We build carton-packing machines and sell spare drives for them. We need a round body pneumatic air cylinder that pushes and pulls a guided slide.

1. Volume is 3,000 a year. Works cost should be no more than 60 euros each.
2. Stroke is 450 mm, +2/0, because the slide has no stops of its own.
3. At 0.5 MPa it must push at least 800 N and pull at least 650 N after friction. The supply can rise to 0.9 MPa.
4. The slide weighs 20 kg, runs level and reaches either end at 0.5 m/s. It must land softly. A fitter must be able to set the braking at each end from outside, and no adjuster may blow out.
5. The slide may put up to 15 N sideways on the rod end.
6. The body may be at most 65 mm in diameter. Adjusters may reach 45 mm from the axis, on the port side only. Mass is at most 3.5 kg.
7. Either end face must fit our brackets: a 30 mm locating hole and four M8 bolts on a 32 mm square. Either end must also take our two opposed pivot pins: M12 x 1.25, 16 mm shoulders seated 51 mm apart, 13 mm behind the end face.
8. The rod end is M18 x 1.5, 35 mm long, with its tip 58 mm ahead of the front face when retracted.
9. Ports take R 1/4 taper fittings. Both must face the same way within 2 degrees.
10. Our strap-on reed switches must read the piston through the body.
11. Air is filtered but not oiled. The site is dry, with carton dust, at 0 to 50 C. Users will not grease it.
12. The maker must be able to change piston and rod seals without scrapping the body.
13. The maker is a machining shop. Its mills do not tap taper pipe threads, and it stocks no bar already chromed to a sliding fit.

## Design

**Bore and rod from the forces**

At 0.5 MPa a 40 mm bore gives 1,257 mm² x 0.5 = 628 N, short of the 800 N push. A 50 mm bore gives 1,963 mm² and 982 N.

The rod carries an M18 thread that has to pass through its own bush and seal, so the next bush size, 20 mm, sets the rod. That leaves 1,649 mm² for the pull, or 825 N. With 100 N allowed for seal friction, 882 N and 725 N remain.

I size the parts for 1.0 MPa, a little above the supply limit, where the push is 1,963 N. Held at the rear face and fully out, the rod tip is about 1,060 mm from its support. Pinned at both ends, a 20 mm steel rod buckles at π² x 205,000 x 7,854 / 1,060² = 14 kN, seven times the push.

**Closing the tube inside 65 mm**

Tie rods are the usual way to hold covers on. Around a 54 mm tube, even 5 mm rods reach 64 mm before the covers have any metal outside their holes, so they do not fit. Rolling the tube over the covers is slim, but each seal change would then cost a tube. I screw the covers into the tube.

The thread is M53 x 1. Its crests stand at about 52 mm, so the piston seal, 50.4 mm when free, passes through on assembly. The tube is 58 mm outside with a 4 mm wall. At 1.0 MPa the plain wall sees 1.0 x 50 / (2 x 4) = 6 MPa, so the thread sets the wall and the pressure does not.

Carbon steel would hide the magnet from the reed switches, and at the same wall it would add about 1.7 kg. The tube is 6063-T6, hard anodised so that unoiled seals run on a hard surface.

**Two screwed covers that must face the same way**

A screwed cover stops at whatever angle its thread and shoulder give. Both covers are tightened on a tube left half a pitch long. The missing angle is read off the spanner flats, and the tube's head end is faced by 1/360 mm per degree. The flats must line up within a torque of 100 to 160 N m, a span that turns a cover by about 2 degrees.

Facing changes the stroke, so the pitch matters. With a 1 mm pitch the travel varies by ±0.5 mm around 450.7 mm, plus ±0.2 mm of turning tolerance. A 2 mm pitch would spread it over 2.4 mm, more than the 2 mm allowed. The three fitted pieces then stay together as a set.

**Landing 20 kg softly**

The slide brings 0.5 x 20 x 0.5² = 2.5 J. A rubber bumper that yields 2 mm would need 1,250 N on average above the drive force, and the fitter could not set it. Air trapped over 12 mm needs about 210 N.

A 24 mm plunger on each side of the piston enters a floating seal about 12 mm before the end. The trapped annulus is 1,511 mm². At 0.5 MPa drive, the mean cushion pressure is (2.5 J + 982 N x 12 mm) / (1,511 mm² x 12 mm) = 0.8 MPa. At 0.9 MPa supply it is about 1.3 MPa.

The trapped air leaves through a 2 mm drilling past a needle cone. On the return stroke, incoming air lifts the seal by 0.6 mm and passes through its notches, so the start does not wait for the needle.

The needle travels 2.3 mm, or 3.3 turns of M4. Its 4.4 mm collar cannot pass the M4 thread in its retainer, which keeps it captive.

**Port, needle and bolts in one cover**

The pivot pins take two sides of each cover, and the mounting bolts sit at the corners of their square. Adjusters may stand out only on the port side, so port and needle valve share one gap between two bolts, 30 degrees apart. The webs come down to about 2.4 mm between port and bolt hole and 2.5 mm between port and valve. A shallow valve cavity, 5.8 mm deep, preserves the second.

The port is a parallel Rp 1/4 thread, which the mills can tap and in which an R 1/4 fitting seals with sealant. A 5 mm passage leads on to the chamber. At 0.5 m/s the air in it moves at 0.5 x (50/5)² = 50 m/s.

**Guiding the rod and sensing the piston**

Fully out, the rod is held by the bush and by a wear ring on the piston, 48 mm apart, with the load 518 mm ahead of the bush. A side force of 15 N puts 15 x 566 / 48 = 177 N on the bush. The overhanging rod's own weight adds about 80 N. Over 20 x 10 mm that is about 1.3 MPa, which suits a PTFE-lined bush running without oil. The rod seal has an outer lip that wipes off carton dust.

The piston is 26 mm long and carries the wear ring, a split magnet and one double-acting seal. Its rim, 388 mm², lands on the covers and sets the stroke.

**Materials and processes at 3,000 a year**

- **Covers:** turned from 6061-T6 bar, milled, drilled and hard anodised. Seats and thread are cut in one chucking so that rod and tube share an axis. Steel covers would add about 0.7 kg and break the mass limit.
- **Rod:** C45, turned, ground, hard chromed and polished here, since no chromed bar is in stock. It is the heaviest piece, and dry air does not call for stainless, which would work against the price.
- **Piston, cushion ring and cushion nut:** turned from 6061-T6 bar.
- **Needle and valve retainer:** turned from free-cutting steel, with reliefs at the outside threads.
- **Seal retainer:** stamped from 1.5 mm sheet.
- **Wear ring:** moulded in acetal with its split.

Bush, seals, O-rings, magnet, lock nuts, rod nut, bolts and washers are bought.

**Order of assembly**

1. Fit the covers to the tube and face it until they line up, then take them off.
2. Put bush and rod seal in the rod cover. Lay a cushion seal and retainer in each cover and stake the cover over them. Screw in the needle valves and add the tube O-rings.
3. Stack cushion ring, O-ring and piston on the rod and tighten the cushion nut to 35 N m with thread locker. Add magnet, seal and wear ring.
4. Grease the bore, rod and seals and slide the piston in from the front, wear ring first.
5. Clean all grease off the cover and tube threads and apply activator, which the thread locker needs on anodised surfaces, then the locker. Screw on the head cover, then the rod cover over a sleeve that shields the rod seal. Tighten them against each other.
6. Start the four bolts in the front face with their washers, and add the rod nut.

**Check against the brief**

- **Cost, 60 euros:** not costed, so open until machining times and part prices are added up before release. The C45 rod, wrapped bush, stamped retainers and bar-turned covers without casting tools serve it.
- **Stroke:** met, 450.0 to 451.4 mm at the tolerance limits, with nothing to spare at the short end.
- **Force:** met by calculation, 882 N and 725 N after 100 N of friction. The friction is to be tested.
- **Soft landing:** to be tested with the slide, also at 0.9 MPa, where 1.3 MPa is only the mean and the peak must stay within the piston seal's 1.6 MPa. Adjustment from outside and a captive needle: met.
- **Side force:** met on bush load, 1.3 MPa x 0.5 m/s = 0.65 MPa m/s against about 1.8 for a dry PTFE-lined bush. Wear is to be tested.
- **Diameter:** met, 58 mm, or 61.3 mm over the bolt washers. Adjusters reach 39.3 mm when wide open.
- **Mass:** met, about 2.9 kg with bolts.
- **Brackets and pins:** met on both covers, with a 30 mm spigot, M8 on a 32 mm square, and M12 x 1.25 in 16 mm recesses 51 mm apart, 13 mm behind the face.
- **Rod end:** met in size, though the 35 mm includes a 2.5 mm thread relief. The retracted tip stands 58 mm out, give or take the 0.5 mm that facing the tube takes up and the turning tolerance.
- **Ports:** R 1/4 fittings met. Alignment within 2 degrees is to be tested on each fitted set.
- **Reed switches:** to be tested. The magnet lies 4.75 mm below the outside surface.
- **Unoiled air, dust and temperature:** to be tested for life.
- **Seal changes:** piston and rod seals can be reached by unscrewing a cover. That a locked cover comes off without damage to its flats is to be tested. The cushion seals are staked in and harder to renew.

There are two weak spots. The cover webs are thin, and a taper fitting wedges against 2.4 mm: its highest safe torque must be found before release. The guide span is short at full stroke, so the slide must keep its own guide. 
A third is graver: without any cushioning, the landing blow is estimated at 24 kN, above the covers' preload of 9 to 15 kN, so cushions must be set from nearly shut. Since a wrong setting or a worn cushion seal could still let a cover work loose under pressure, both cover threads also get a low-strength thread locker, renewed at each seal change. The locker adds no preload, so such a blow may still part the joint. Before release the thread and its relief must be worked out for 24 kN, and the joint must still pass a test of repeated uncushioned blows. If it fails, the covers need a positive lock.

design.py (build123d, millimetres) builds the pieces and their assembly, and ends with product, the parts list, where each made piece names the folder of its shop programs. Its other words: bodies: what moves as one, the first standing still; joins: how the copies of a body hold; joints: a tree, each at 0 in the pose drawn; holds_by: the pair that keeps a setting, or hand, or load; flexible: thin and springy; stops: copies that meet at the end of a range; order: each copy with the way it comes from, and how far; show: about six seconds of the product at work; stands: false if it is held, hung or bolted down; mounted: what a wall, door or bench holds; set: formed after fitting; comes_out: pulls right out; part_of: the larger machine; yearly: how many are made in a year; spec: the ratings, loads, sizes and flows of such a product; fills: oil, gas, sand, potting or vacuum in a vessel, not drawn.

FILE: design.py
"""Round-body, double-acting air cylinder with an adjustable air cushion at each end, drawn retracted."""
import math

from build123d import *


BORE, STROKE, BODY_D, ROD_D = 50, 450, 58, 20
TRAVEL = STROKE + 0.7  # the stroke is held to +1.4 / 0
RATED_BAR = 10
EDGE, SEAM = 0.5, 0.2  # chamfers: open edges, and where tube and cover meet

# Covers: z runs inward from the mounting face, and the flats face +-x. A thread's depth includes the tap's lead.
COVER_L = 25
BOSS_D, BOSS_H = 30, 2  # locating spigot
FLATS, FLAT_L = 55, 22.5
MOUNT_SQUARE, MOUNT_D, MOUNT_PITCH = 32, 8, 1.25  # ISO metric M8
MOUNT_THREAD, MOUNT_DEPTH = 18, 20  # full thread to 16
TRUNNION_Z, RECESS_D, RECESS_DEPTH = 13, 16, 2
TRUNNION_D, TRUNNION_PITCH = 12, 1.25  # ISO metric fine M12 x 1.25
TRUNNION_THREAD, TRUNNION_DEPTH = 10, 12  # full thread to 8 under the flat
PORT_Z, PORT_ANGLE, PORT_MOUTH = 14, -10, 15
PORT_D, PORT_PITCH, PORT_DRILL = 13.157, 1.337, 11.5  # ISO 7-1 Rp 1/4, in which an R 1/4 fitting seals
PORT_THREAD, PORT_DEPTH = 12.5, 14.6
PASSAGE_D, PASSAGE_Z = 5, 17  # from the port's floor to the chamber behind the bush
VALVE_Z, VALVE_ANGLE, SPOT_D, SPOT_R = 18, 20, 12.5, 28.3
CAVITY_THREAD, CAVITY_DEPTH = 5, 5.8  # shallow, for 2.5 of wall to the port and the mounting hole
VALVE_GASKET_D, VALVE_GASKET_DEPTH = 10.2, 1.15
BYPASS_D, BYPASS_R, BYPASS_LEAN, BYPASS_L = 2, 20, 9, 17.6  # cushion air runs from the inner face to the cavity, then past the needle
SPIGOT_L, NOSE_D = 13, 51
JOINT_D, JOINT_PITCH = 53, 1  # cover to tube, M53 x 1, whose crests clear the piston seal
COVER_TORQUE = (100, 160)  # N m: a preload of 9 to 15 kN and thread locker hold the joint, and the span turns a cover by about 2 degrees
GASKET_GROOVE_D, GASKET_W, GASKET_SEAT_D, SEAT_PLAY = 51.4, 2, 53.8, 0.1
MOUTH_D, MOUTH_L = 54.9, 1.5  # the tube's 20 degree lead-in, wider than the gasket, which lies beyond it
CHAMBER_D, HEAD_FLOOR = 25, 11
POCKET_D, POCKET_L = 32, 4.6  # the cushion seal floats here
WIPER_D, LIP_L, CLEAR_D, LAND_L = 22.6, 1.5, 20.6, 0.8  # the walls before and behind the rod seal
ROD_SEAL_D, ROD_SEAL_H, WIPER_L, ROD_GROOVE_W = 26, 3.6, 1.5, 4
BUSH_D, BUSH_L, BUSH_MOUTH, BUSH_LEAD = 23, 10, 23.7, 1  # ISO 3547 wrapped bush in a bare H7 seat
GASKET_Z = COVER_L + MOUTH_L
INNER_FACE = COVER_L + SPIGOT_L
ROD_GROOVE_Z = LIP_L - BOSS_H
BUSH_Z = ROD_GROOVE_Z + ROD_GROOVE_W + LAND_L
ROD_SIDE, HEAD_SIDE = -1, 1  # the covers face each other, so their side holes are mirrored

# Piston: z runs from its rear face toward the rod
PISTON_D, PISTON_L, SPIGOT_D = 49.4, 26, 15
DISH_D, DISH = 41, 1  # lets air onto the face while the rim lies on a cover
WEAR_GROOVE = (46.9, 3.5, 6)  # diameter, start, width
MAGNET_GROOVE = (39, 11, 6)
SEAL_GROOVE = (40, 19, 3.3)
SIDE_PLAY, SPLIT = 0.2, 1.5  # of wear ring and magnet
WEAR_D, MAGNET_D = 49.8, 48.5
SEAL_ID, SEAL_OD, SEAL_FOOT_W, SEAL_FOOT_H, CROWN_W = 39.6, 50.4, 3, 1.3, 1.7  # piston seal, free
RIBS, RIB_W, RIB_H = 16, 1.2, 4.2  # keep its crown upright in the groove

# Cushions
CUSHION_D, CUSHION_L, CUSHION_NOSE_D, CUSHION_TAPER = 24, 21, 22, 3
RING_EDGE = 0.3  # a small chamfer, which leaves the rod's shoulder a wide seat
CUSHION_NUT_L, CUSHION_NUT_FLATS, CUSHION_NUT_FLAT_L = 25, 18, 6
BRAKING = 12  # the last of the stroke, with the ring in its seal
CHECK_ID, CHECK_OD, CHECK_H, CHECK_LIP = 23.4, 30.6, 4, 1  # cushion seal, free
NOTCHES, NOTCH_W, NOTCH_H = 6, 4, 1  # pass the incoming air
KEEPER_D, KEEPER_ID, KEEPER_T, KEEPER_PLAY = 34, 27, 1.5, 0.2  # seal retainer
STAKES, STAKE_W, DENT_L, DENT_H, LUG_L, LUG_H = 4, 4, 1.4, 0.4, 0.7, 0.8  # the cover is staked over it
KEEPER_Z = INNER_FACE - DENT_H - LUG_H - KEEPER_T
POCKET_Z = KEEPER_Z - POCKET_L
CHECK_FLOAT = POCKET_L - CHECK_H

# Tube: its head end is faced to fit, half a pitch either way, so that the tight covers stand in line
TUBE_L = TRAVEL + PISTON_L + 2 * SPIGOT_L
BODY_L = TUBE_L + 2 * COVER_L
SEAT_L = MOUTH_L + GASKET_W
TUBE_THREAD_END, TUBE_RELIEF_D, TUBE_RELIEF_W = 12, 53.2, 1.6
LEAD_D, LEAD_L, THREAD_CHAMFER = 51.9, 2.4, 0.4  # lead-ins for the piston seal

# Rod: z runs from the shoulder that the cushion ring bears on toward the tip
ROD_OUT, ROD_END_L, ROD_END_D, ROD_PITCH = 58, 35, 18, 1.5  # ISO metric fine M18 x 1.5
ROD_GROUND_D = ROD_D - 0.07  # f7 once chromed
RELIEF_W, RELIEF_DEPTH, ROD_TAPER_L = 2.5, 1.2, 2
ROD_FLATS, ROD_FLAT_L = 18, 8
TAIL_D, TAIL_L = 14, 25  # M14 x 1.5 for the cushion nut
SPIGOT_PLAY, SPIGOT_LEAD = 0.04, 2
ROD_SPIGOT_L = CUSHION_L + PISTON_L - 2 * DISH - 1  # stops short, so that the nut clamps the piston
ROD_GASKET_GROOVE = (12.6, -34, 2)  # diameter, start, width
PISTON_X = INNER_FACE - BODY_L
SHOULDER_X = PISTON_X + PISTON_L - DISH + CUSHION_L
ROD_TIP = ROD_OUT - SHOULDER_X
ROD_NUT_FLATS, ROD_NUT_T, ROD_NUT_X = 27, 11, 24

# Cushion valve: z runs outward from the spot face. Each cover has one
FLANGE_D, FLANGE_T, HEX_FLATS, VALVE_TOP = 12, 1.5, 8, 4.5
VALVE_D, VALVE_PITCH, VALVE_L, NECK_D, NECK_W = 7, 0.5, 4.2, 6.3, 1.3  # M7 x 0.5
GLAND_D, GLAND_TOP, GLAND_MOUTH, GLAND_LEAD = 4.5, 1.5, 5.1, 0.8  # the needle's collar runs in here
NEEDLE_D, NEEDLE_PITCH, NEEDLE_L = 4, 0.7, 16.5  # ISO metric M4; the needle's z runs from its point
POINT_D, CONE_D, CONE_L, COLLAR_D, COLLAR_L = 1.2, 2.8, 4, 4.4, 3
NEEDLE_GROOVE_D, NEEDLE_GROOVE_W = 2.9, 1.3  # for the valve seal, and as thread relief
SLOT_W, SLOT_DEPTH = 0.6, 1.2  # for a screwdriver
NEEDLE_OPEN, NUT_SLACK = 1, 1.5  # the needle stands this far off its seat; the lock nut backs off this far
NEEDLE_SHUT = -CAVITY_DEPTH - CONE_L * (BYPASS_D - POINT_D) / (CONE_D - POINT_D)
NEEDLE_TRAVEL = GLAND_TOP - NEEDLE_SHUT - CONE_L - COLLAR_L
TURNS = 360 / NEEDLE_PITCH  # degrees a millimetre
SHUT, WIDE_OPEN = -NEEDLE_OPEN * TURNS, (NEEDLE_TRAVEL - NEEDLE_OPEN) * TURNS
LOCK_NUT_FLATS, LOCK_NUT_T = 7, 2  # ISO 4035

# Mounting bolts, started in the front face with their washers loose
BOLT_L, BOLT_FLATS, BOLT_HEAD, BOLT_OUT = 20, 13, 5.3, 12  # ISO 4017 M8 x 20
WASHER, SPRING_WASHER = (16, 8.4, 1.6), (14.8, 8.1, 2)  # ISO 7089 and DIN 127 B: outside, bore, thickness
WASHERS_AT = [(2, 3.6), (8.4, 10), (2, 8), (2, 3.6)]  # plain and spring washer

# O-rings, as bore and cord
TUBE_GASKET, PISTON_GASKET, VALVE_GASKET, VALVE_SEAL = (51, 1.5), (12.5, 1.5), (7, 1.5), (2.8, 1)

UP = (Align.CENTER, Align.CENTER, Align.MIN)
DOWN = (Align.CENTER, Align.CENTER, Align.MAX)

# Turned outlines, as (radius, z)
COVER_FRONT = [(BOSS_D / 2 - EDGE, -BOSS_H), (BOSS_D / 2, EDGE - BOSS_H), (BOSS_D / 2, 0), (BODY_D / 2 - EDGE, 0), (BODY_D / 2, EDGE)]
COVER_BACK = [(NOSE_D / 2, INNER_FACE), (JOINT_D / 2, INNER_FACE - JOINT_PITCH), (JOINT_D / 2, GASKET_Z), ((GASKET_SEAT_D - SEAT_PLAY) / 2, GASKET_Z),
              ((GASKET_SEAT_D - SEAT_PLAY) / 2, COVER_L), (BODY_D / 2 - SEAM, COVER_L), (BODY_D / 2, COVER_L - SEAM)]
GASKET_GROOVE = (GASKET_GROOVE_D, GASKET_Z, GASKET_W)
COVER_POCKET = [(KEEPER_D / 2 + SEAM, INNER_FACE), (KEEPER_D / 2, INNER_FACE - SEAM), (KEEPER_D / 2, KEEPER_Z),
                (POCKET_D / 2, KEEPER_Z), (POCKET_D / 2, POCKET_Z), (CHAMBER_D / 2, POCKET_Z)]
ROD_COVER_BORE = COVER_POCKET + [(CHAMBER_D / 2, BUSH_Z + BUSH_L), (BUSH_MOUTH / 2, BUSH_Z + BUSH_L), (BUSH_D / 2, BUSH_Z + BUSH_L - BUSH_LEAD),
                                 (BUSH_D / 2, BUSH_Z), (CLEAR_D / 2, BUSH_Z), (CLEAR_D / 2, -BOSS_H)]
HEAD_COVER_BORE = COVER_POCKET + [(CHAMBER_D / 2, HEAD_FLOOR)]
TUBE_SEAT = [(MOUTH_D / 2, 0), (GASKET_SEAT_D / 2, MOUTH_L), (GASKET_SEAT_D / 2, SEAT_L)]
TUBE_MOUTH = [*TUBE_SEAT, (JOINT_D / 2, SEAT_L + THREAD_CHAMFER),
              (JOINT_D / 2, TUBE_THREAD_END), (TUBE_RELIEF_D / 2, TUBE_THREAD_END), (TUBE_RELIEF_D / 2, TUBE_THREAD_END + TUBE_RELIEF_W),
              (LEAD_D / 2, TUBE_THREAD_END + TUBE_RELIEF_W), (BORE / 2, TUBE_THREAD_END + TUBE_RELIEF_W + LEAD_L)]
ROD_END = [(ROD_END_D / 2 - RELIEF_DEPTH, ROD_TIP), (ROD_END_D / 2, ROD_TIP - RELIEF_DEPTH), (ROD_END_D / 2, ROD_TIP - ROD_END_L),
           (ROD_GROUND_D / 2, ROD_TIP - ROD_END_L - ROD_TAPER_L)]
ROD_TAIL = [(TAIL_D / 2 - RELIEF_DEPTH, -ROD_SPIGOT_L - TAIL_L), (TAIL_D / 2, RELIEF_DEPTH - ROD_SPIGOT_L - TAIL_L), (TAIL_D / 2, -ROD_SPIGOT_L),
            ((SPIGOT_D - SPIGOT_PLAY) / 2, SPIGOT_LEAD - ROD_SPIGOT_L), ((SPIGOT_D - SPIGOT_PLAY) / 2, 0), (ROD_GROUND_D / 2, 0)]
ROD_GROOVES = [(ROD_END_D - 2 * RELIEF_DEPTH, ROD_TIP - ROD_END_L, RELIEF_W), (TAIL_D - 2 * RELIEF_DEPTH, -ROD_SPIGOT_L - RELIEF_W, RELIEF_W), ROD_GASKET_GROOVE]
PISTON_FACE = [(DISH_D / 2 + DISH, 0), (DISH_D / 2, DISH), (SPIGOT_D / 2 + EDGE, DISH), (SPIGOT_D / 2, DISH + 2 * EDGE)]
CUSHION = [(CUSHION_NOSE_D / 2, CUSHION_L), (CUSHION_D / 2, CUSHION_L - CUSHION_TAPER), (CUSHION_D / 2, 0)]
RING_MOUTH = [(SPIGOT_D / 2 + RING_EDGE, CUSHION_L), (SPIGOT_D / 2, CUSHION_L - RING_EDGE)]
CUSHION_NUT = [(CUSHION_NOSE_D / 2 - EDGE, CUSHION_NUT_L), (CUSHION_NOSE_D / 2, CUSHION_NUT_L - EDGE)] + CUSHION
VALVE_BODY = [(NECK_D / 2, -VALVE_L), (VALVE_D / 2, (VALVE_D - NECK_D) / 2 - VALVE_L), (VALVE_D / 2, 0), (FLANGE_D / 2, 0), (FLANGE_D / 2, VALVE_TOP)]
VALVE_GLAND = [(GLAND_MOUTH / 2, -VALVE_L), (GLAND_D / 2, GLAND_LEAD - VALVE_L), (GLAND_D / 2, GLAND_TOP), (NEEDLE_D / 2, GLAND_TOP)]
NEEDLE_POINT = [(POINT_D / 2, 0), (CONE_D / 2, CONE_L), (COLLAR_D / 2 - SEAM, CONE_L), (COLLAR_D / 2, CONE_L + SEAM), (COLLAR_D / 2, CONE_L + COLLAR_L)]
NEEDLE_STEM = [(NEEDLE_D / 2 - EDGE, NEEDLE_L), (NEEDLE_D / 2, NEEDLE_L - EDGE), (NEEDLE_D / 2, CONE_L + COLLAR_L)]
NEEDLE_GROOVES = [(NEEDLE_GROOVE_D, CONE_L + (COLLAR_L - NEEDLE_GROOVE_W) / 2, NEEDLE_GROOVE_W), (NEEDLE_GROOVE_D, CONE_L + COLLAR_L, NEEDLE_GROOVE_W)]


def core(d, pitch):
    """The stock drill for a tap."""
    return round(d - pitch + 0.01, 1)


def point(d):
    """The height of a 140 degree drill point."""
    return d / 2 * math.tan(math.radians(20))


def radial(side, angle, r, z):
    """A plane on the side of a cover, looking outward; the angle rises from midway between the flats."""
    way = Vector(math.sin(math.radians(angle)), side * math.cos(math.radians(angle)), 0)
    return Plane(way * r + Vector(0, 0, z), x_dir=(0, 0, 1), z_dir=way)


def bypass(side):
    """The mouth of the cushion's bypass on a cover's inner face, looking out of the hole."""
    return radial(side, VALVE_ANGLE, BYPASS_R, INNER_FACE).location * Rot(Y=90 + BYPASS_LEAN)


def groove(d, start, width):
    """Takes an outside groove out of the half section being sketched."""
    with Locations((d / 2, start)):
        Rectangle(BODY_D, width, align=Align.MIN, mode=Mode.SUBTRACT)


def tapped_hole(d, drill, thread, depth, pointed=False):
    """A blind tapped hole under each current place."""
    Cylinder(d / 2, thread, align=DOWN, mode=Mode.SUBTRACT)
    Cylinder(drill / 2, depth, align=DOWN, mode=Mode.SUBTRACT)
    if pointed:
        with Locations((0, 0, -depth)):
            Cone(0, drill / 2, point(drill), align=DOWN, mode=Mode.SUBTRACT)


def spanner_flats(across, start):
    """Two flats that face +-x, from a height up over a length of BODY_D."""
    with PolarLocations(across / 2, 2), Locations((0, 0, start)):
        Box(BODY_D, BODY_D, BODY_D, align=(Align.MIN, Align.CENTER, Align.MIN), mode=Mode.SUBTRACT)


def make_tube():
    with BuildPart() as tube:
        with BuildSketch(Plane.XZ):
            end = [(BODY_D / 2, SEAM), (BODY_D / 2 - SEAM, 0)] + TUBE_MOUTH
            Polygon(*end, *[(r, TUBE_L - z) for r, z in reversed(end)], align=None)
        revolve(axis=Axis.Z)
    return tube.part


def make_cover(side, staked=True):
    section = ROD_COVER_BORE if side == ROD_SIDE else HEAD_COVER_BORE + [(0, HEAD_FLOOR), (0, -BOSS_H)]
    with BuildPart() as cover:
        with BuildSketch(Plane.XZ):
            Polygon(*COVER_FRONT, *reversed(COVER_BACK), *section, align=None)
            groove(*GASKET_GROOVE)  # also the thread's relief
            if side == ROD_SIDE:
                with Locations((0, ROD_GROOVE_Z)):
                    Rectangle(ROD_SEAL_D / 2, ROD_GROOVE_W, align=Align.MIN, mode=Mode.SUBTRACT)
                    Rectangle(WIPER_D / 2, LIP_L, align=(Align.MIN, Align.MAX), mode=Mode.SUBTRACT)
        revolve(axis=Axis.Z)
        spanner_flats(FLATS, FLAT_L - BODY_D)
        with Locations(*[radial(side, angle, FLATS / 2, TRUNNION_Z) for angle in (90, -90)]):
            Cylinder(RECESS_D / 2, RECESS_DEPTH, align=DOWN, mode=Mode.SUBTRACT)
            tapped_hole(TRUNNION_D, core(TRUNNION_D, TRUNNION_PITCH), TRUNNION_THREAD, TRUNNION_DEPTH)
        with Locations(Plane.YX), GridLocations(MOUNT_SQUARE, MOUNT_SQUARE, 2, 2):
            tapped_hole(MOUNT_D, core(MOUNT_D, MOUNT_PITCH), MOUNT_THREAD, MOUNT_DEPTH, pointed=True)
        with Locations(radial(side, PORT_ANGLE, BODY_D / 2, PORT_Z)):
            tapped_hole(PORT_D, PORT_DRILL, PORT_THREAD, PORT_DEPTH)
            Cone(0, PORT_MOUTH / 2, PORT_MOUTH / 2, align=DOWN, mode=Mode.SUBTRACT)
        with Locations(radial(side, PORT_ANGLE, BODY_D / 2 - PORT_DEPTH, PASSAGE_Z)):
            Cylinder(PASSAGE_D / 2, CHAMBER_D / 4, align=DOWN, mode=Mode.SUBTRACT)
        with Locations(radial(side, VALVE_ANGLE, SPOT_R, VALVE_Z)):
            Cylinder(SPOT_D / 2, BODY_D, align=UP, mode=Mode.SUBTRACT)
            Cylinder(VALVE_GASKET_D / 2, VALVE_GASKET_DEPTH, align=DOWN, mode=Mode.SUBTRACT)
            tapped_hole(VALVE_D, core(VALVE_D, VALVE_PITCH), CAVITY_THREAD, CAVITY_DEPTH)
            Cylinder(BYPASS_D / 2, SPOT_R - CLEAR_D / 2, align=DOWN, mode=Mode.SUBTRACT)  # the needle's seat
        with Locations(bypass(side)):
            Hole(BYPASS_D / 2, BYPASS_L)
        if staked:  # each dent pushes a lug over the seal retainer
            with Locations((0, 0, INNER_FACE - DENT_H)), PolarLocations(KEEPER_D / 2, STAKES):
                Box(2 * DENT_L, STAKE_W, DENT_H, align=UP, mode=Mode.SUBTRACT)
                Box(2 * LUG_L, STAKE_W, LUG_H, align=DOWN)
    return cover.part


def make_rod_cover():
    return make_cover(ROD_SIDE)


def make_head_cover():
    return make_cover(HEAD_SIDE)


def make_piston_rod():
    with BuildPart() as rod:
        with BuildSketch(Plane.XZ):
            Polygon((0, -ROD_SPIGOT_L - TAIL_L), *ROD_TAIL, *reversed(ROD_END), (0, ROD_TIP), align=None)
            for each in ROD_GROOVES:
                groove(*each)
        revolve(axis=Axis.Z)
        spanner_flats(ROD_FLATS, ROD_TIP - ROD_END_L - ROD_FLAT_L)
    return rod.part


def make_piston():
    with BuildPart() as piston:
        with BuildSketch(Plane.XZ):
            face = [(PISTON_D / 2, EDGE), (PISTON_D / 2 - EDGE, 0)] + PISTON_FACE
            Polygon(*face, *[(r, PISTON_L - z) for r, z in reversed(face)], align=None)
            for each in (WEAR_GROOVE, MAGNET_GROOVE, SEAL_GROOVE):
                groove(*each)
        revolve(axis=Axis.Z)
    return piston.part


def make_cushion_ring():
    with BuildPart() as ring:
        with BuildSketch(Plane.XZ):
            Polygon(*CUSHION, (SPIGOT_D / 2, 0), *reversed(RING_MOUTH), align=None)
        revolve(axis=Axis.Z)
    return ring.part


def make_cushion_nut():
    with BuildPart() as nut:
        with BuildSketch(Plane.XZ):
            Polygon(*CUSHION_NUT, (TAIL_D / 2, 0), (TAIL_D / 2, CUSHION_NUT_L), align=None)
        revolve(axis=Axis.Z)
        spanner_flats(CUSHION_NUT_FLATS, CUSHION_NUT_L - CUSHION_NUT_FLAT_L)
    return nut.part


def make_split_ring(outer, seat):
    with BuildPart() as ring:
        with BuildSketch():
            Circle(outer / 2)
            Circle(seat[0] / 2, mode=Mode.SUBTRACT)
            Rectangle(outer, SPLIT, align=(Align.MAX, Align.CENTER), mode=Mode.SUBTRACT)
        extrude(amount=(seat[2] - SIDE_PLAY) / 2, both=True)
    return ring.part


def make_wear_ring():
    return make_split_ring(WEAR_D, WEAR_GROOVE)


def make_magnet():
    return make_split_ring(MAGNET_D, MAGNET_GROOVE)


def make_flat_ring(outer, inner, thickness):
    with BuildPart() as ring:
        Cylinder(outer / 2, thickness, align=UP)
        Hole(inner / 2)
    return ring.part


def make_seal_retainer():
    return make_flat_ring(KEEPER_D - KEEPER_PLAY, KEEPER_ID, KEEPER_T)


def make_valve_retainer():
    with BuildPart() as retainer:
        with BuildSketch(Plane.XZ):
            Polygon(*VALVE_BODY, (NEEDLE_D / 2, VALVE_TOP), *reversed(VALVE_GLAND), align=None)
            groove(NECK_D, -NECK_W, NECK_W)
        revolve(axis=Axis.Z)
        with BuildSketch(Plane.XY.offset(FLANGE_T)):
            Circle(FLANGE_D)
            RegularPolygon(HEX_FLATS / 2, 6, major_radius=False, mode=Mode.SUBTRACT)
        extrude(amount=VALVE_TOP, mode=Mode.SUBTRACT)
    return retainer.part


def make_cushion_needle():
    with BuildPart() as needle:
        with BuildSketch(Plane.XZ):
            Polygon((0, 0), *NEEDLE_POINT, *reversed(NEEDLE_STEM), (0, NEEDLE_L), align=None)
            for each in NEEDLE_GROOVES:
                groove(*each)
        revolve(axis=Axis.Z)
        with Locations((0, 0, NEEDLE_L)):
            Box(SLOT_W, 2 * NEEDLE_D, SLOT_DEPTH, align=DOWN, mode=Mode.SUBTRACT)
    return needle.part


# Bought parts
def make_o_ring(inner, cord):
    with BuildPart() as ring:
        Torus((inner + cord) / 2, cord / 2)
    return ring.part


def make_rod_seal():
    """Seal and wiper in one, with its lips free: heel on z = 0, the cup toward the pressure, the wiper outward."""
    inner, outer = ROD_GROUND_D / 2, ROD_SEAL_D / 2
    root, lip = (inner + outer) / 2, 0.8
    with BuildPart() as seal:
        with BuildSketch(Plane.XZ):
            Polygon((inner + 0.2, 0), (inner - 0.15, -WIPER_L), (inner + 0.3, -WIPER_L), (inner + 1.1, 0),
                    (outer - 0.1, 0), (outer - 0.1, ROD_SEAL_H / 2), (outer + 0.2, ROD_SEAL_H), (outer + 0.2 - lip, ROD_SEAL_H),
                    (root, ROD_SEAL_H / 2), (inner - 0.2 + lip, ROD_SEAL_H), (inner - 0.2, ROD_SEAL_H), (inner + 0.1, ROD_SEAL_H / 2), align=None)
        revolve(axis=Axis.Z)
    return seal.part


def make_piston_seal():
    with BuildPart() as seal:
        with BuildSketch(Plane.XZ):
            with Locations((SEAL_ID / 2, 0)):
                Rectangle(SEAL_FOOT_H, SEAL_FOOT_W, align=(Align.MIN, Align.CENTER))
                SlotOverall((SEAL_OD - SEAL_ID) / 2, CROWN_W, align=(Align.MIN, Align.CENTER))
        revolve(axis=Axis.Z)
        with PolarLocations(SEAL_ID / 2 + RIB_H, RIBS):
            Box(RIB_H - SEAL_FOOT_H / 2, RIB_W, SEAL_FOOT_W, align=(Align.MAX, Align.CENTER, Align.CENTER))
    return seal.part


def make_cushion_seal():
    """Seats on z = 0 while it cushions, and lifts off as a check valve when air comes in."""
    with BuildPart() as seal:
        with BuildSketch(Plane.XZ):
            Polygon((CHECK_ID / 2 + CHECK_LIP, 0), (CHECK_OD / 2, 0), (CHECK_OD / 2, CHECK_H), (KEEPER_ID / 2, CHECK_H),
                    (CHECK_ID / 2, CHECK_LIP + EDGE), (CHECK_ID / 2, CHECK_LIP), align=None)
        revolve(axis=Axis.Z)
        with Locations((0, 0, CHECK_H)), PolarLocations(CHECK_OD / 2, NOTCHES):
            Box(CHECK_OD - CHECK_ID, NOTCH_W, NOTCH_H, align=DOWN, mode=Mode.SUBTRACT)
    return seal.part


def make_bush():
    with BuildPart() as bush:
        add(make_flat_ring(BUSH_D, ROD_D, BUSH_L))
        chamfer(bush.edges().filter_by(GeomType.CIRCLE), 0.3)
    return bush.part


def make_hexagon(flats, height, hole=0):
    with BuildPart() as hexagon:
        with BuildSketch():
            RegularPolygon(flats / 2, 6, major_radius=False, rotation=30)
        extrude(amount=height)
        with BuildSketch(Plane.XZ):  # 30 degree chamfers
            drop = 0.1 * flats * math.tan(math.radians(30))
            Polygon((hole / 2, 0), (0.49 * flats, 0), (0.59 * flats, drop), (0.59 * flats, height - drop), (0.49 * flats, height), (hole / 2, height), align=None)
        revolve(axis=Axis.Z, mode=Mode.INTERSECT)
    return hexagon.part


def make_bolt():
    with BuildPart() as bolt:
        Cylinder(MOUNT_D / 2, BOLT_L, align=DOWN)
        chamfer(bolt.edges().sort_by(Axis.Z)[0], 0.6)
        add(make_hexagon(BOLT_FLATS, BOLT_HEAD), rotation=(0, 0, 30))
    return bolt.part


def make_spring_washer():
    outer, _, thickness = SPRING_WASHER
    with BuildPart() as washer:
        add(make_flat_ring(*SPRING_WASHER))
        with Locations(Location((outer / 2, 0, thickness / 2), (30, 0, 0))):  # the slanting split
            Box(outer / 2, 0.5, 4 * thickness, mode=Mode.SUBTRACT)
    return washer.part


def on_axis(x, way=1):
    """A place on the cylinder's axis, with the piece's z along it and its x upward."""
    return Plane((x, 0, BODY_D / 2), x_dir=(0, 0, 1), z_dir=(way, 0, 0)).location


def middle(seat):
    return seat[1] + seat[2] / 2


COVERS = [on_axis(0, ROD_SIDE), on_axis(-BODY_L, HEAD_SIDE)]
VALVES = [cover * radial(side, VALVE_ANGLE, SPOT_R, VALVE_Z).location for cover, side in zip(COVERS, (ROD_SIDE, HEAD_SIDE))]
PORTS = [cover * radial(side, PORT_ANGLE, BODY_D / 2, PORT_Z).location for cover, side in zip(COVERS, (ROD_SIDE, HEAD_SIDE))]
NEEDLES = [valve * Pos(Z=NEEDLE_SHUT + NEEDLE_OPEN) for valve in VALVES]
BOLTS = [on_axis(0) * Pos(up * MOUNT_SQUARE / 2, near * MOUNT_SQUARE / 2) for up, near in ((1, -1), (1, 1), (-1, 1), (-1, -1))]

if __name__ == "__main__":
    tube_gasket, valve_gasket, valve_seal = make_o_ring(*TUBE_GASKET), make_o_ring(*VALVE_GASKET), make_o_ring(*VALVE_SEAL)
    cushion_seal, seal_retainer = make_cushion_seal(), make_seal_retainer()
    valve_retainer, needle, lock_nut = make_valve_retainer(), make_cushion_needle(), make_hexagon(LOCK_NUT_FLATS, LOCK_NUT_T, NEEDLE_D)
    bolt, washer, spring_washer = make_bolt(), make_flat_ring(*WASHER), make_spring_washer()
    assembly = Compound(children=[
        on_axis(-COVER_L - TUBE_L) * make_tube(),  # Tube-1
        COVERS[0] * make_rod_cover(),  # Rod cover-1
        COVERS[1] * make_head_cover(),  # Head cover-1
        COVERS[0] * Pos(Z=BUSH_Z) * make_bush(),  # Bush-1
        COVERS[0] * Pos(Z=ROD_GROOVE_Z) * make_rod_seal(),  # Rod seal-1
        *[cover * Pos(Z=middle(GASKET_GROOVE)) * tube_gasket for cover in COVERS],  # Tube gasket
        *[cover * Pos(Z=POCKET_Z) * cushion_seal for cover in COVERS],  # Cushion seal
        *[cover * Pos(Z=KEEPER_Z) * seal_retainer for cover in COVERS],  # Seal retainer
        *[valve * valve_retainer for valve in VALVES],  # Valve retainer
        *[valve * Pos(Z=-VALVE_GASKET_DEPTH / 2) * valve_gasket for valve in VALVES],  # Valve gasket
        *[valve * Pos(Z=VALVE_TOP) * lock_nut for valve in VALVES],  # Lock nut
        *[place * needle for place in NEEDLES],  # Cushion needle
        *[place * Pos(Z=middle(NEEDLE_GROOVES[0])) * valve_seal for place in NEEDLES],  # Valve seal
        on_axis(SHOULDER_X) * make_piston_rod(),  # Piston rod-1
        on_axis(SHOULDER_X + middle(ROD_GASKET_GROOVE)) * make_o_ring(*PISTON_GASKET),  # Piston gasket-1
        on_axis(SHOULDER_X - CUSHION_L) * make_cushion_ring(),  # Cushion ring-1
        on_axis(PISTON_X) * make_piston(),  # Piston-1
        on_axis(PISTON_X + DISH, -1) * make_cushion_nut(),  # Cushion nut-1
        on_axis(PISTON_X + middle(WEAR_GROOVE), -1) * Rot(Z=180) * make_wear_ring(),  # Wear ring-1
        on_axis(PISTON_X + middle(MAGNET_GROOVE)) * make_magnet(),  # Magnet-1
        on_axis(PISTON_X + middle(SEAL_GROOVE)) * make_piston_seal(),  # Piston seal-1
        on_axis(ROD_NUT_X) * make_hexagon(ROD_NUT_FLATS, ROD_NUT_T, ROD_END_D),  # Rod nut-1
        *[place * Pos(Z=BOLT_OUT) * Rot(Z=30) * bolt for place in BOLTS],  # Mounting bolt
        *[place * Pos(Z=at[0]) * washer for place, at in zip(BOLTS, WASHERS_AT)],  # Plain washer
        *[place * Pos(Z=at[1]) * spring_washer for place, at in zip(BOLTS, WASHERS_AT)],  # Spring washer
    ])


def thread(male, d, pitch, start, end, plane=Plane.XY):
    return {"male": male, "d": d, "pitch": pitch, "from": plane.origin + plane.z_dir * start, "to": plane.origin + plane.z_dir * end}


def cover_threads(side):
    return [thread(True, JOINT_D, JOINT_PITCH, GASKET_Z + GASKET_W, INNER_FACE),
            thread(False, VALVE_D, VALVE_PITCH, 0, -CAVITY_THREAD, radial(side, VALVE_ANGLE, SPOT_R, VALVE_Z)),
            thread(False, PORT_D, PORT_PITCH, 0, -PORT_THREAD, radial(side, PORT_ANGLE, BODY_D / 2, PORT_Z))]


def outward(place):
    return Plane(place).z_dir


def cushion_joints(end, n):
    """The needle, its lock nut, and the float of the cushion seal."""
    screw = {"type": "screw", "pitch": NEEDLE_PITCH, "at": VALVES[n - 1].position, "axis": outward(VALVES[n - 1])}
    return [{"name": f"{end} needle", "on": "frame", "moves": f"{end} needle", **screw,
             "range": [SHUT, WIDE_OPEN], "after": {f"{end} lock": NUT_SLACK * TURNS},
             "holds_by": [f"Lock nut-{n}", f"Valve retainer-{n}"]},
            {"name": f"{end} lock", "on": f"{end} needle", "moves": f"{end} lock nut", **screw,
             "range": [0, (NEEDLE_SHUT + NEEDLE_OPEN + NEEDLE_L - VALVE_TOP) * TURNS], "comes_out": True},
            # the seal is also free to turn and to centre itself on the cushion ring
            {"name": f"{end} check", "type": "slide", "on": "frame", "moves": f"{end} cushion seal", "at": (COVERS[n - 1] * Pos(Z=POCKET_Z)).position,
             "axis": outward(COVERS[n - 1]), "range": [0, CHECK_FLOAT], "holds_by": "load"}]


def needle_stops(end, n, cover):
    return [{"joint": f"{end} needle", "at": SHUT, "between": [f"Cushion needle-{n}", cover]},
            {"joint": f"{end} needle", "at": WIDE_OPEN, "between": [f"Cushion needle-{n}", f"Valve retainer-{n}"]}]


def cover_steps(n, way):
    """Cushion seal, tube gasket and cushion valve of one cover; way points from it into the tube."""
    out = outward(VALVES[n - 1])
    return [{"put": [f"Cushion seal-{n}"], "from": way, "travel": 15},
            {"put": [f"Seal retainer-{n}"], "from": way, "travel": 10},  # then staked
            {"put": [f"Tube gasket-{n}"], "from": way, "travel": 20},
            {"group": f"valve {n}", "steps": [
                {"put": [f"Cushion needle-{n}"]},
                {"put": [f"Valve seal-{n}"], "from": -out, "travel": 10},
                {"put": [f"Valve retainer-{n}"], "from": out, "travel": 20},
                {"put": [f"Valve gasket-{n}"], "from": -out, "travel": 15},
                {"put": [f"Lock nut-{n}"], "from": out, "travel": 10}]},
            {"put": [f"@valve {n}"], "from": out, "travel": 20}]


def air(port, room, **state):
    return {"of": "air", "bar": RATED_BAR, "in": (port * Pos(Z=-PORT_THREAD / 2)).position, "out": room.position, **state}


def cushion_flows(end, n, side, stroke):
    """With the piston at that end: the bleed past the needle, and the quick start past the lifted seal."""
    trapped = COVERS[n - 1] * bypass(side) * Pos(Z=-SPIGOT_L / 2)
    shut = {"stroke.slide": stroke, f"{end} lock": NUT_SLACK * TURNS, f"{end} needle": SHUT}
    return [air(PORTS[n - 1], trapped, open={**shut, **way}, shut=shut) for way in ({f"{end} needle": WIDE_OPEN}, {f"{end} check": CHECK_FLOAT})]


FRONT, REAR = [1, 0, 0], [-1, 0, 0]
COVER_NAMES = ("Rod cover-1", "Head cover-1")
PUSH = math.pi * BORE**2 / 4 * RATED_BAR / 10  # newtons, before friction
EFFICIENCY, SIDE_LOAD = 0.95, 15  # left after seal friction; newtons across the rod end
NBR = {"material": "rubber NBR", "finish": "black rubber"}
ANODISED = {"material": "aluminium 6061-T6", "finish": "anodised aluminium"}

product = {
    "name": "Round-body air cylinder, 50 x 450, cushioned",
    "yearly": 3000,
    "pieces": {
        "Tube": {"folder": "tube", "material": "aluminium 6063-T6", "finish": "anodised aluminium",
                 "threads": [thread(False, JOINT_D, JOINT_PITCH, SEAT_L, TUBE_THREAD_END),
                             thread(False, JOINT_D, JOINT_PITCH, TUBE_L - SEAT_L, TUBE_L - TUBE_THREAD_END)]},
        "Rod cover": {"folder": "rod_cover", **ANODISED, "set": True, "threads": cover_threads(ROD_SIDE)},
        "Head cover": {"folder": "head_cover", **ANODISED, "set": True, "threads": cover_threads(HEAD_SIDE)},
        "Piston rod": {"folder": "piston_rod", "material": "steel C45", "finish": "chrome",
                       "threads": [thread(True, ROD_END_D, ROD_PITCH, ROD_TIP, ROD_TIP - ROD_END_L + RELIEF_W),
                                   thread(True, TAIL_D, ROD_PITCH, -ROD_SPIGOT_L - TAIL_L, -ROD_SPIGOT_L - RELIEF_W)]},
        "Piston": {"folder": "piston", "material": "aluminium 6061-T6", "finish": "aluminium"},
        "Cushion ring": {"folder": "cushion_ring", **ANODISED},
        "Cushion nut": {"folder": "cushion_nut", **ANODISED, "threads": [thread(False, TAIL_D, ROD_PITCH, 0, CUSHION_NUT_L)]},
        "Wear ring": {"folder": "wear_ring", "material": "acetal (POM)", "finish": "white plastic", "flexible": True},
        "Seal retainer": {"folder": "seal_retainer", "material": "steel DC01", "finish": "zinc steel"},
        "Valve retainer": {"folder": "valve_retainer", "material": "free-cutting steel 11SMnPb30", "finish": "nickel",
                           "threads": [thread(True, VALVE_D, VALVE_PITCH, -VALVE_L, -NECK_W), thread(False, NEEDLE_D, NEEDLE_PITCH, GLAND_TOP, VALVE_TOP)]},
        "Cushion needle": {"folder": "cushion_needle", "material": "free-cutting steel 11SMnPb30", "finish": "zinc steel",
                           "threads": [thread(True, NEEDLE_D, NEEDLE_PITCH, NEEDLE_L, CONE_L + COLLAR_L + NEEDLE_GROOVE_W)]},
        "Bush": {"bought": "wrapped composite bush 20 x 23 x 10", "material": "mild steel strip with sintered bronze and PTFE lining",
                 "finish": "tin-plated steel", "grams": 7.6},
        "Rod seal": {"bought": "pneumatic rod seal with wiper lip 20 x 26 x 3.6, NBR u-cup, 16 bar", **NBR, "grams": 0.9},
        "Piston seal": {"bought": "pneumatic piston seal 50 x 40 x 3, NBR, double acting, 16 bar", **NBR, "grams": 1.9},
        "Cushion seal": {"bought": "pneumatic cushion seal 24 x 32 x 4, polyurethane, floating", "material": "rubber PU",
                         "finish": "#d8c48a rubber", "grams": 1.1},
        "Magnet": {"bought": "flexible split ring magnet 48.5 x 39 x 5.8, ferrite bonded in rubber", "material": "rubber NBR",
                   "finish": "#4a3528 rubber", "grams": 14},  # mostly ferrite by mass
        "Tube gasket": {"bought": "ORING %gx%g" % TUBE_GASKET, **NBR},
        "Piston gasket": {"bought": "ORING %gx%g" % PISTON_GASKET, **NBR},
        "Valve gasket": {"bought": "ORING %gx%g" % VALVE_GASKET, **NBR},
        "Valve seal": {"bought": "ORING %gx%g" % VALVE_SEAL, **NBR},
        "Lock nut": {"bought": "ISO4035 M4"},
        "Rod nut": {"bought": "hexagon nut M18 x 1.5, 27 across flats, 11 thick", "material": "steel", "finish": "zinc steel", "grams": 33,
                    "threads": [thread(False, ROD_END_D, ROD_PITCH, 0, ROD_NUT_T)]},
        "Mounting bolt": {"bought": f"ISO4017 M{MOUNT_D}x{BOLT_L}"},
        "Plain washer": {"bought": "ISO7089 M8"},
        "Spring washer": {"bought": "spring lock washer M8, DIN 127 B, 8.1 x 14.8 x 2", "material": "spring steel", "finish": "zinc steel", "grams": 1.6},
    },
    "bodies": {
        "frame": ["Tube-1", "Rod cover-1", "Head cover-1"],
        "rod": ["Piston rod-1", "Piston gasket-1", "Cushion ring-1", "Piston-1", "Cushion nut-1", "Wear ring-1", "Magnet-1", "Piston seal-1"],
        "rod nut": ["Rod nut-1"],
        "front needle": ["Cushion needle-1", "Valve seal-1"], "front lock nut": ["Lock nut-1"], "front cushion seal": ["Cushion seal-1"],
        "rear needle": ["Cushion needle-2", "Valve seal-2"], "rear lock nut": ["Lock nut-2"], "rear cushion seal": ["Cushion seal-2"],
    },
    "joins": [["Bush-1", "Rod cover-1", "press"], ["Rod cover-1", "Seal retainer-1", "stake"], ["Head cover-1", "Seal retainer-2", "stake"],
              # screwed tight, with low-strength thread locker, renewed at each seal change: the covers to COVER_TORQUE
              ["Rod cover-1", "Tube-1", "glue"], ["Head cover-1", "Tube-1", "glue"],
              # screwed tight, with thread locker: the nut to 35 N m, the valve retainers to 2
              ["Cushion nut-1", "Piston rod-1", "glue"], ["Valve retainer-1", "Rod cover-1", "glue"], ["Valve retainer-2", "Head cover-1", "glue"],
              # the washers hang loose on the half-screwed bolts, captive between head and cover
              *[[f"Spring washer-{n}", f"Mounting bolt-{n}", "rests"] for n in range(1, len(BOLTS) + 1)]],
    "joints": [{"name": "stroke", "type": "turn-slide", "on": "frame", "moves": "rod", "at": on_axis(0).position, "axis": FRONT,
                "range": [0, TRAVEL], "holds_by": "load"},
               {"name": "rod nut", "type": "screw", "pitch": ROD_PITCH, "on": "rod", "moves": "rod nut", "at": on_axis(ROD_NUT_X).position,
                "axis": FRONT, "range": [0, (ROD_OUT - ROD_NUT_X) * 360 / ROD_PITCH], "comes_out": True},
               *cushion_joints("front", 1), *cushion_joints("rear", 2)],
    "stops": [{"joint": "stroke.slide", "at": 0, "between": ["Piston-1", "Head cover-1"]},
              {"joint": "stroke.slide", "at": TRAVEL, "between": ["Piston-1", "Rod cover-1"]},
              *needle_stops("front", 1, "Rod cover-1"), *needle_stops("rear", 2, "Head cover-1")],
    "order": [
        {"put": ["Tube-1"]},
        {"group": "piston and rod", "steps": [
            {"put": ["Piston rod-1"]},
            {"put": ["Cushion ring-1"], "from": REAR, "travel": 75},
            {"put": ["Piston gasket-1"], "from": REAR, "travel": 45},
            {"put": ["Piston-1"], "from": REAR, "travel": 55},
            {"put": ["Cushion nut-1"], "from": REAR, "travel": 30},
            # the split rings are sprung open and the seal is stretched on the way to their grooves
            {"put": ["Magnet-1"], "from": REAR, "travel": 45},
            {"put": ["Piston seal-1"], "from": FRONT, "travel": 560},
            {"put": ["Wear ring-1"], "from": REAR, "travel": 40}]},
        # bore, rod and all seals are greased; the wear ring goes first, and centres the piston seal in the tube's thread
        {"put": ["@piston and rod"], "from": FRONT, "travel": 530},
        {"group": "head end", "steps": [{"put": ["Head cover-1"]}, *cover_steps(2, FRONT)]},
        # the covers are the pair that this tube was faced to: they are tightened against each other until their flats line up,
        # with activator and thread locker on threads cleaned of grease
        {"put": ["@head end"], "from": REAR, "travel": 40},
        {"group": "rod end", "steps": [
            {"put": ["Rod cover-1"]},
            {"put": ["Bush-1"], "from": REAR, "travel": 40},
            {"put": ["Rod seal-1"], "from": FRONT, "travel": 10},  # folded into its groove
            *cover_steps(1, REAR)]},
        {"put": ["@rod end"], "from": FRONT, "travel": 100},  # over a sleeve that keeps thread and flats off the rod seal
        *[step for n in range(1, len(BOLTS) + 1) for step in (
            {"group": f"bolt {n}", "steps": [{"put": [f"Mounting bolt-{n}"]},
                                             {"put": [f"Spring washer-{n}"], "from": REAR, "travel": 30},
                                             {"put": [f"Plain washer-{n}"], "from": REAR, "travel": 30}]},
            {"put": [f"@bolt {n}"], "from": FRONT, "travel": 75})],
        {"put": ["Rod nut-1"], "from": FRONT, "travel": 40},
    ],
    "show": [{"move": {"stroke.slide": TRAVEL - BRAKING}, "seconds": 1.8}, {"move": {"stroke.slide": TRAVEL}, "seconds": 0.8},
             {"move": {"stroke.slide": BRAKING}, "seconds": 2.2}, {"move": {"stroke.slide": 0}, "seconds": 0.8}],
    "fills": [{"in": "Tube-1", "of": "lithium grease NLGI 2", "litres": 0.012}],
    "stands": False,
    "mounted": ["Rod cover-1"],
    "part_of": "pneumatic machine",
    "spec": {
        "size": [ROD_OUT + BODY_L + BOSS_H, None, BODY_D],
        "grams": 2900,
        "work": [{"drive": "stroke.slide", "by": "fluid", "out": "stroke.slide", "travel": STROKE, "newtons": EFFICIENCY * PUSH, "rated": PUSH}],
        "loads": [{"in": "Tube-1", "bar": RATED_BAR}, {"joint": "stroke.slide", "newtons": PUSH},
                  {"on": "Piston rod-1", "newtons": SIDE_LOAD, "way": [0, 0, -1], "at": on_axis(ROD_OUT).position}],
        "mates": [["Piston rod-1", "rod thread M18x1.5"],
                  *[[cover, face] for cover in COVER_NAMES for face in ("holes 32", "M12x1.25")],
                  *[[cover, "Rp1/4", port.position, outward(port)] for cover, port in zip(COVER_NAMES, PORTS)]],
        "flows": [air(PORTS[0], on_axis(-STROKE / 2) * Pos(X=BYPASS_R), open={"stroke.slide": 0}, bore=PASSAGE_D),
                  air(PORTS[1], on_axis(PISTON_X + 2 * PISTON_L), open={"stroke.slide": STROKE / 2}, bore=PASSAGE_D),
                  *cushion_flows("front", 1, ROD_SIDE, TRAVEL), *cushion_flows("rear", 2, HEAD_SIDE, 0)],
    },
}
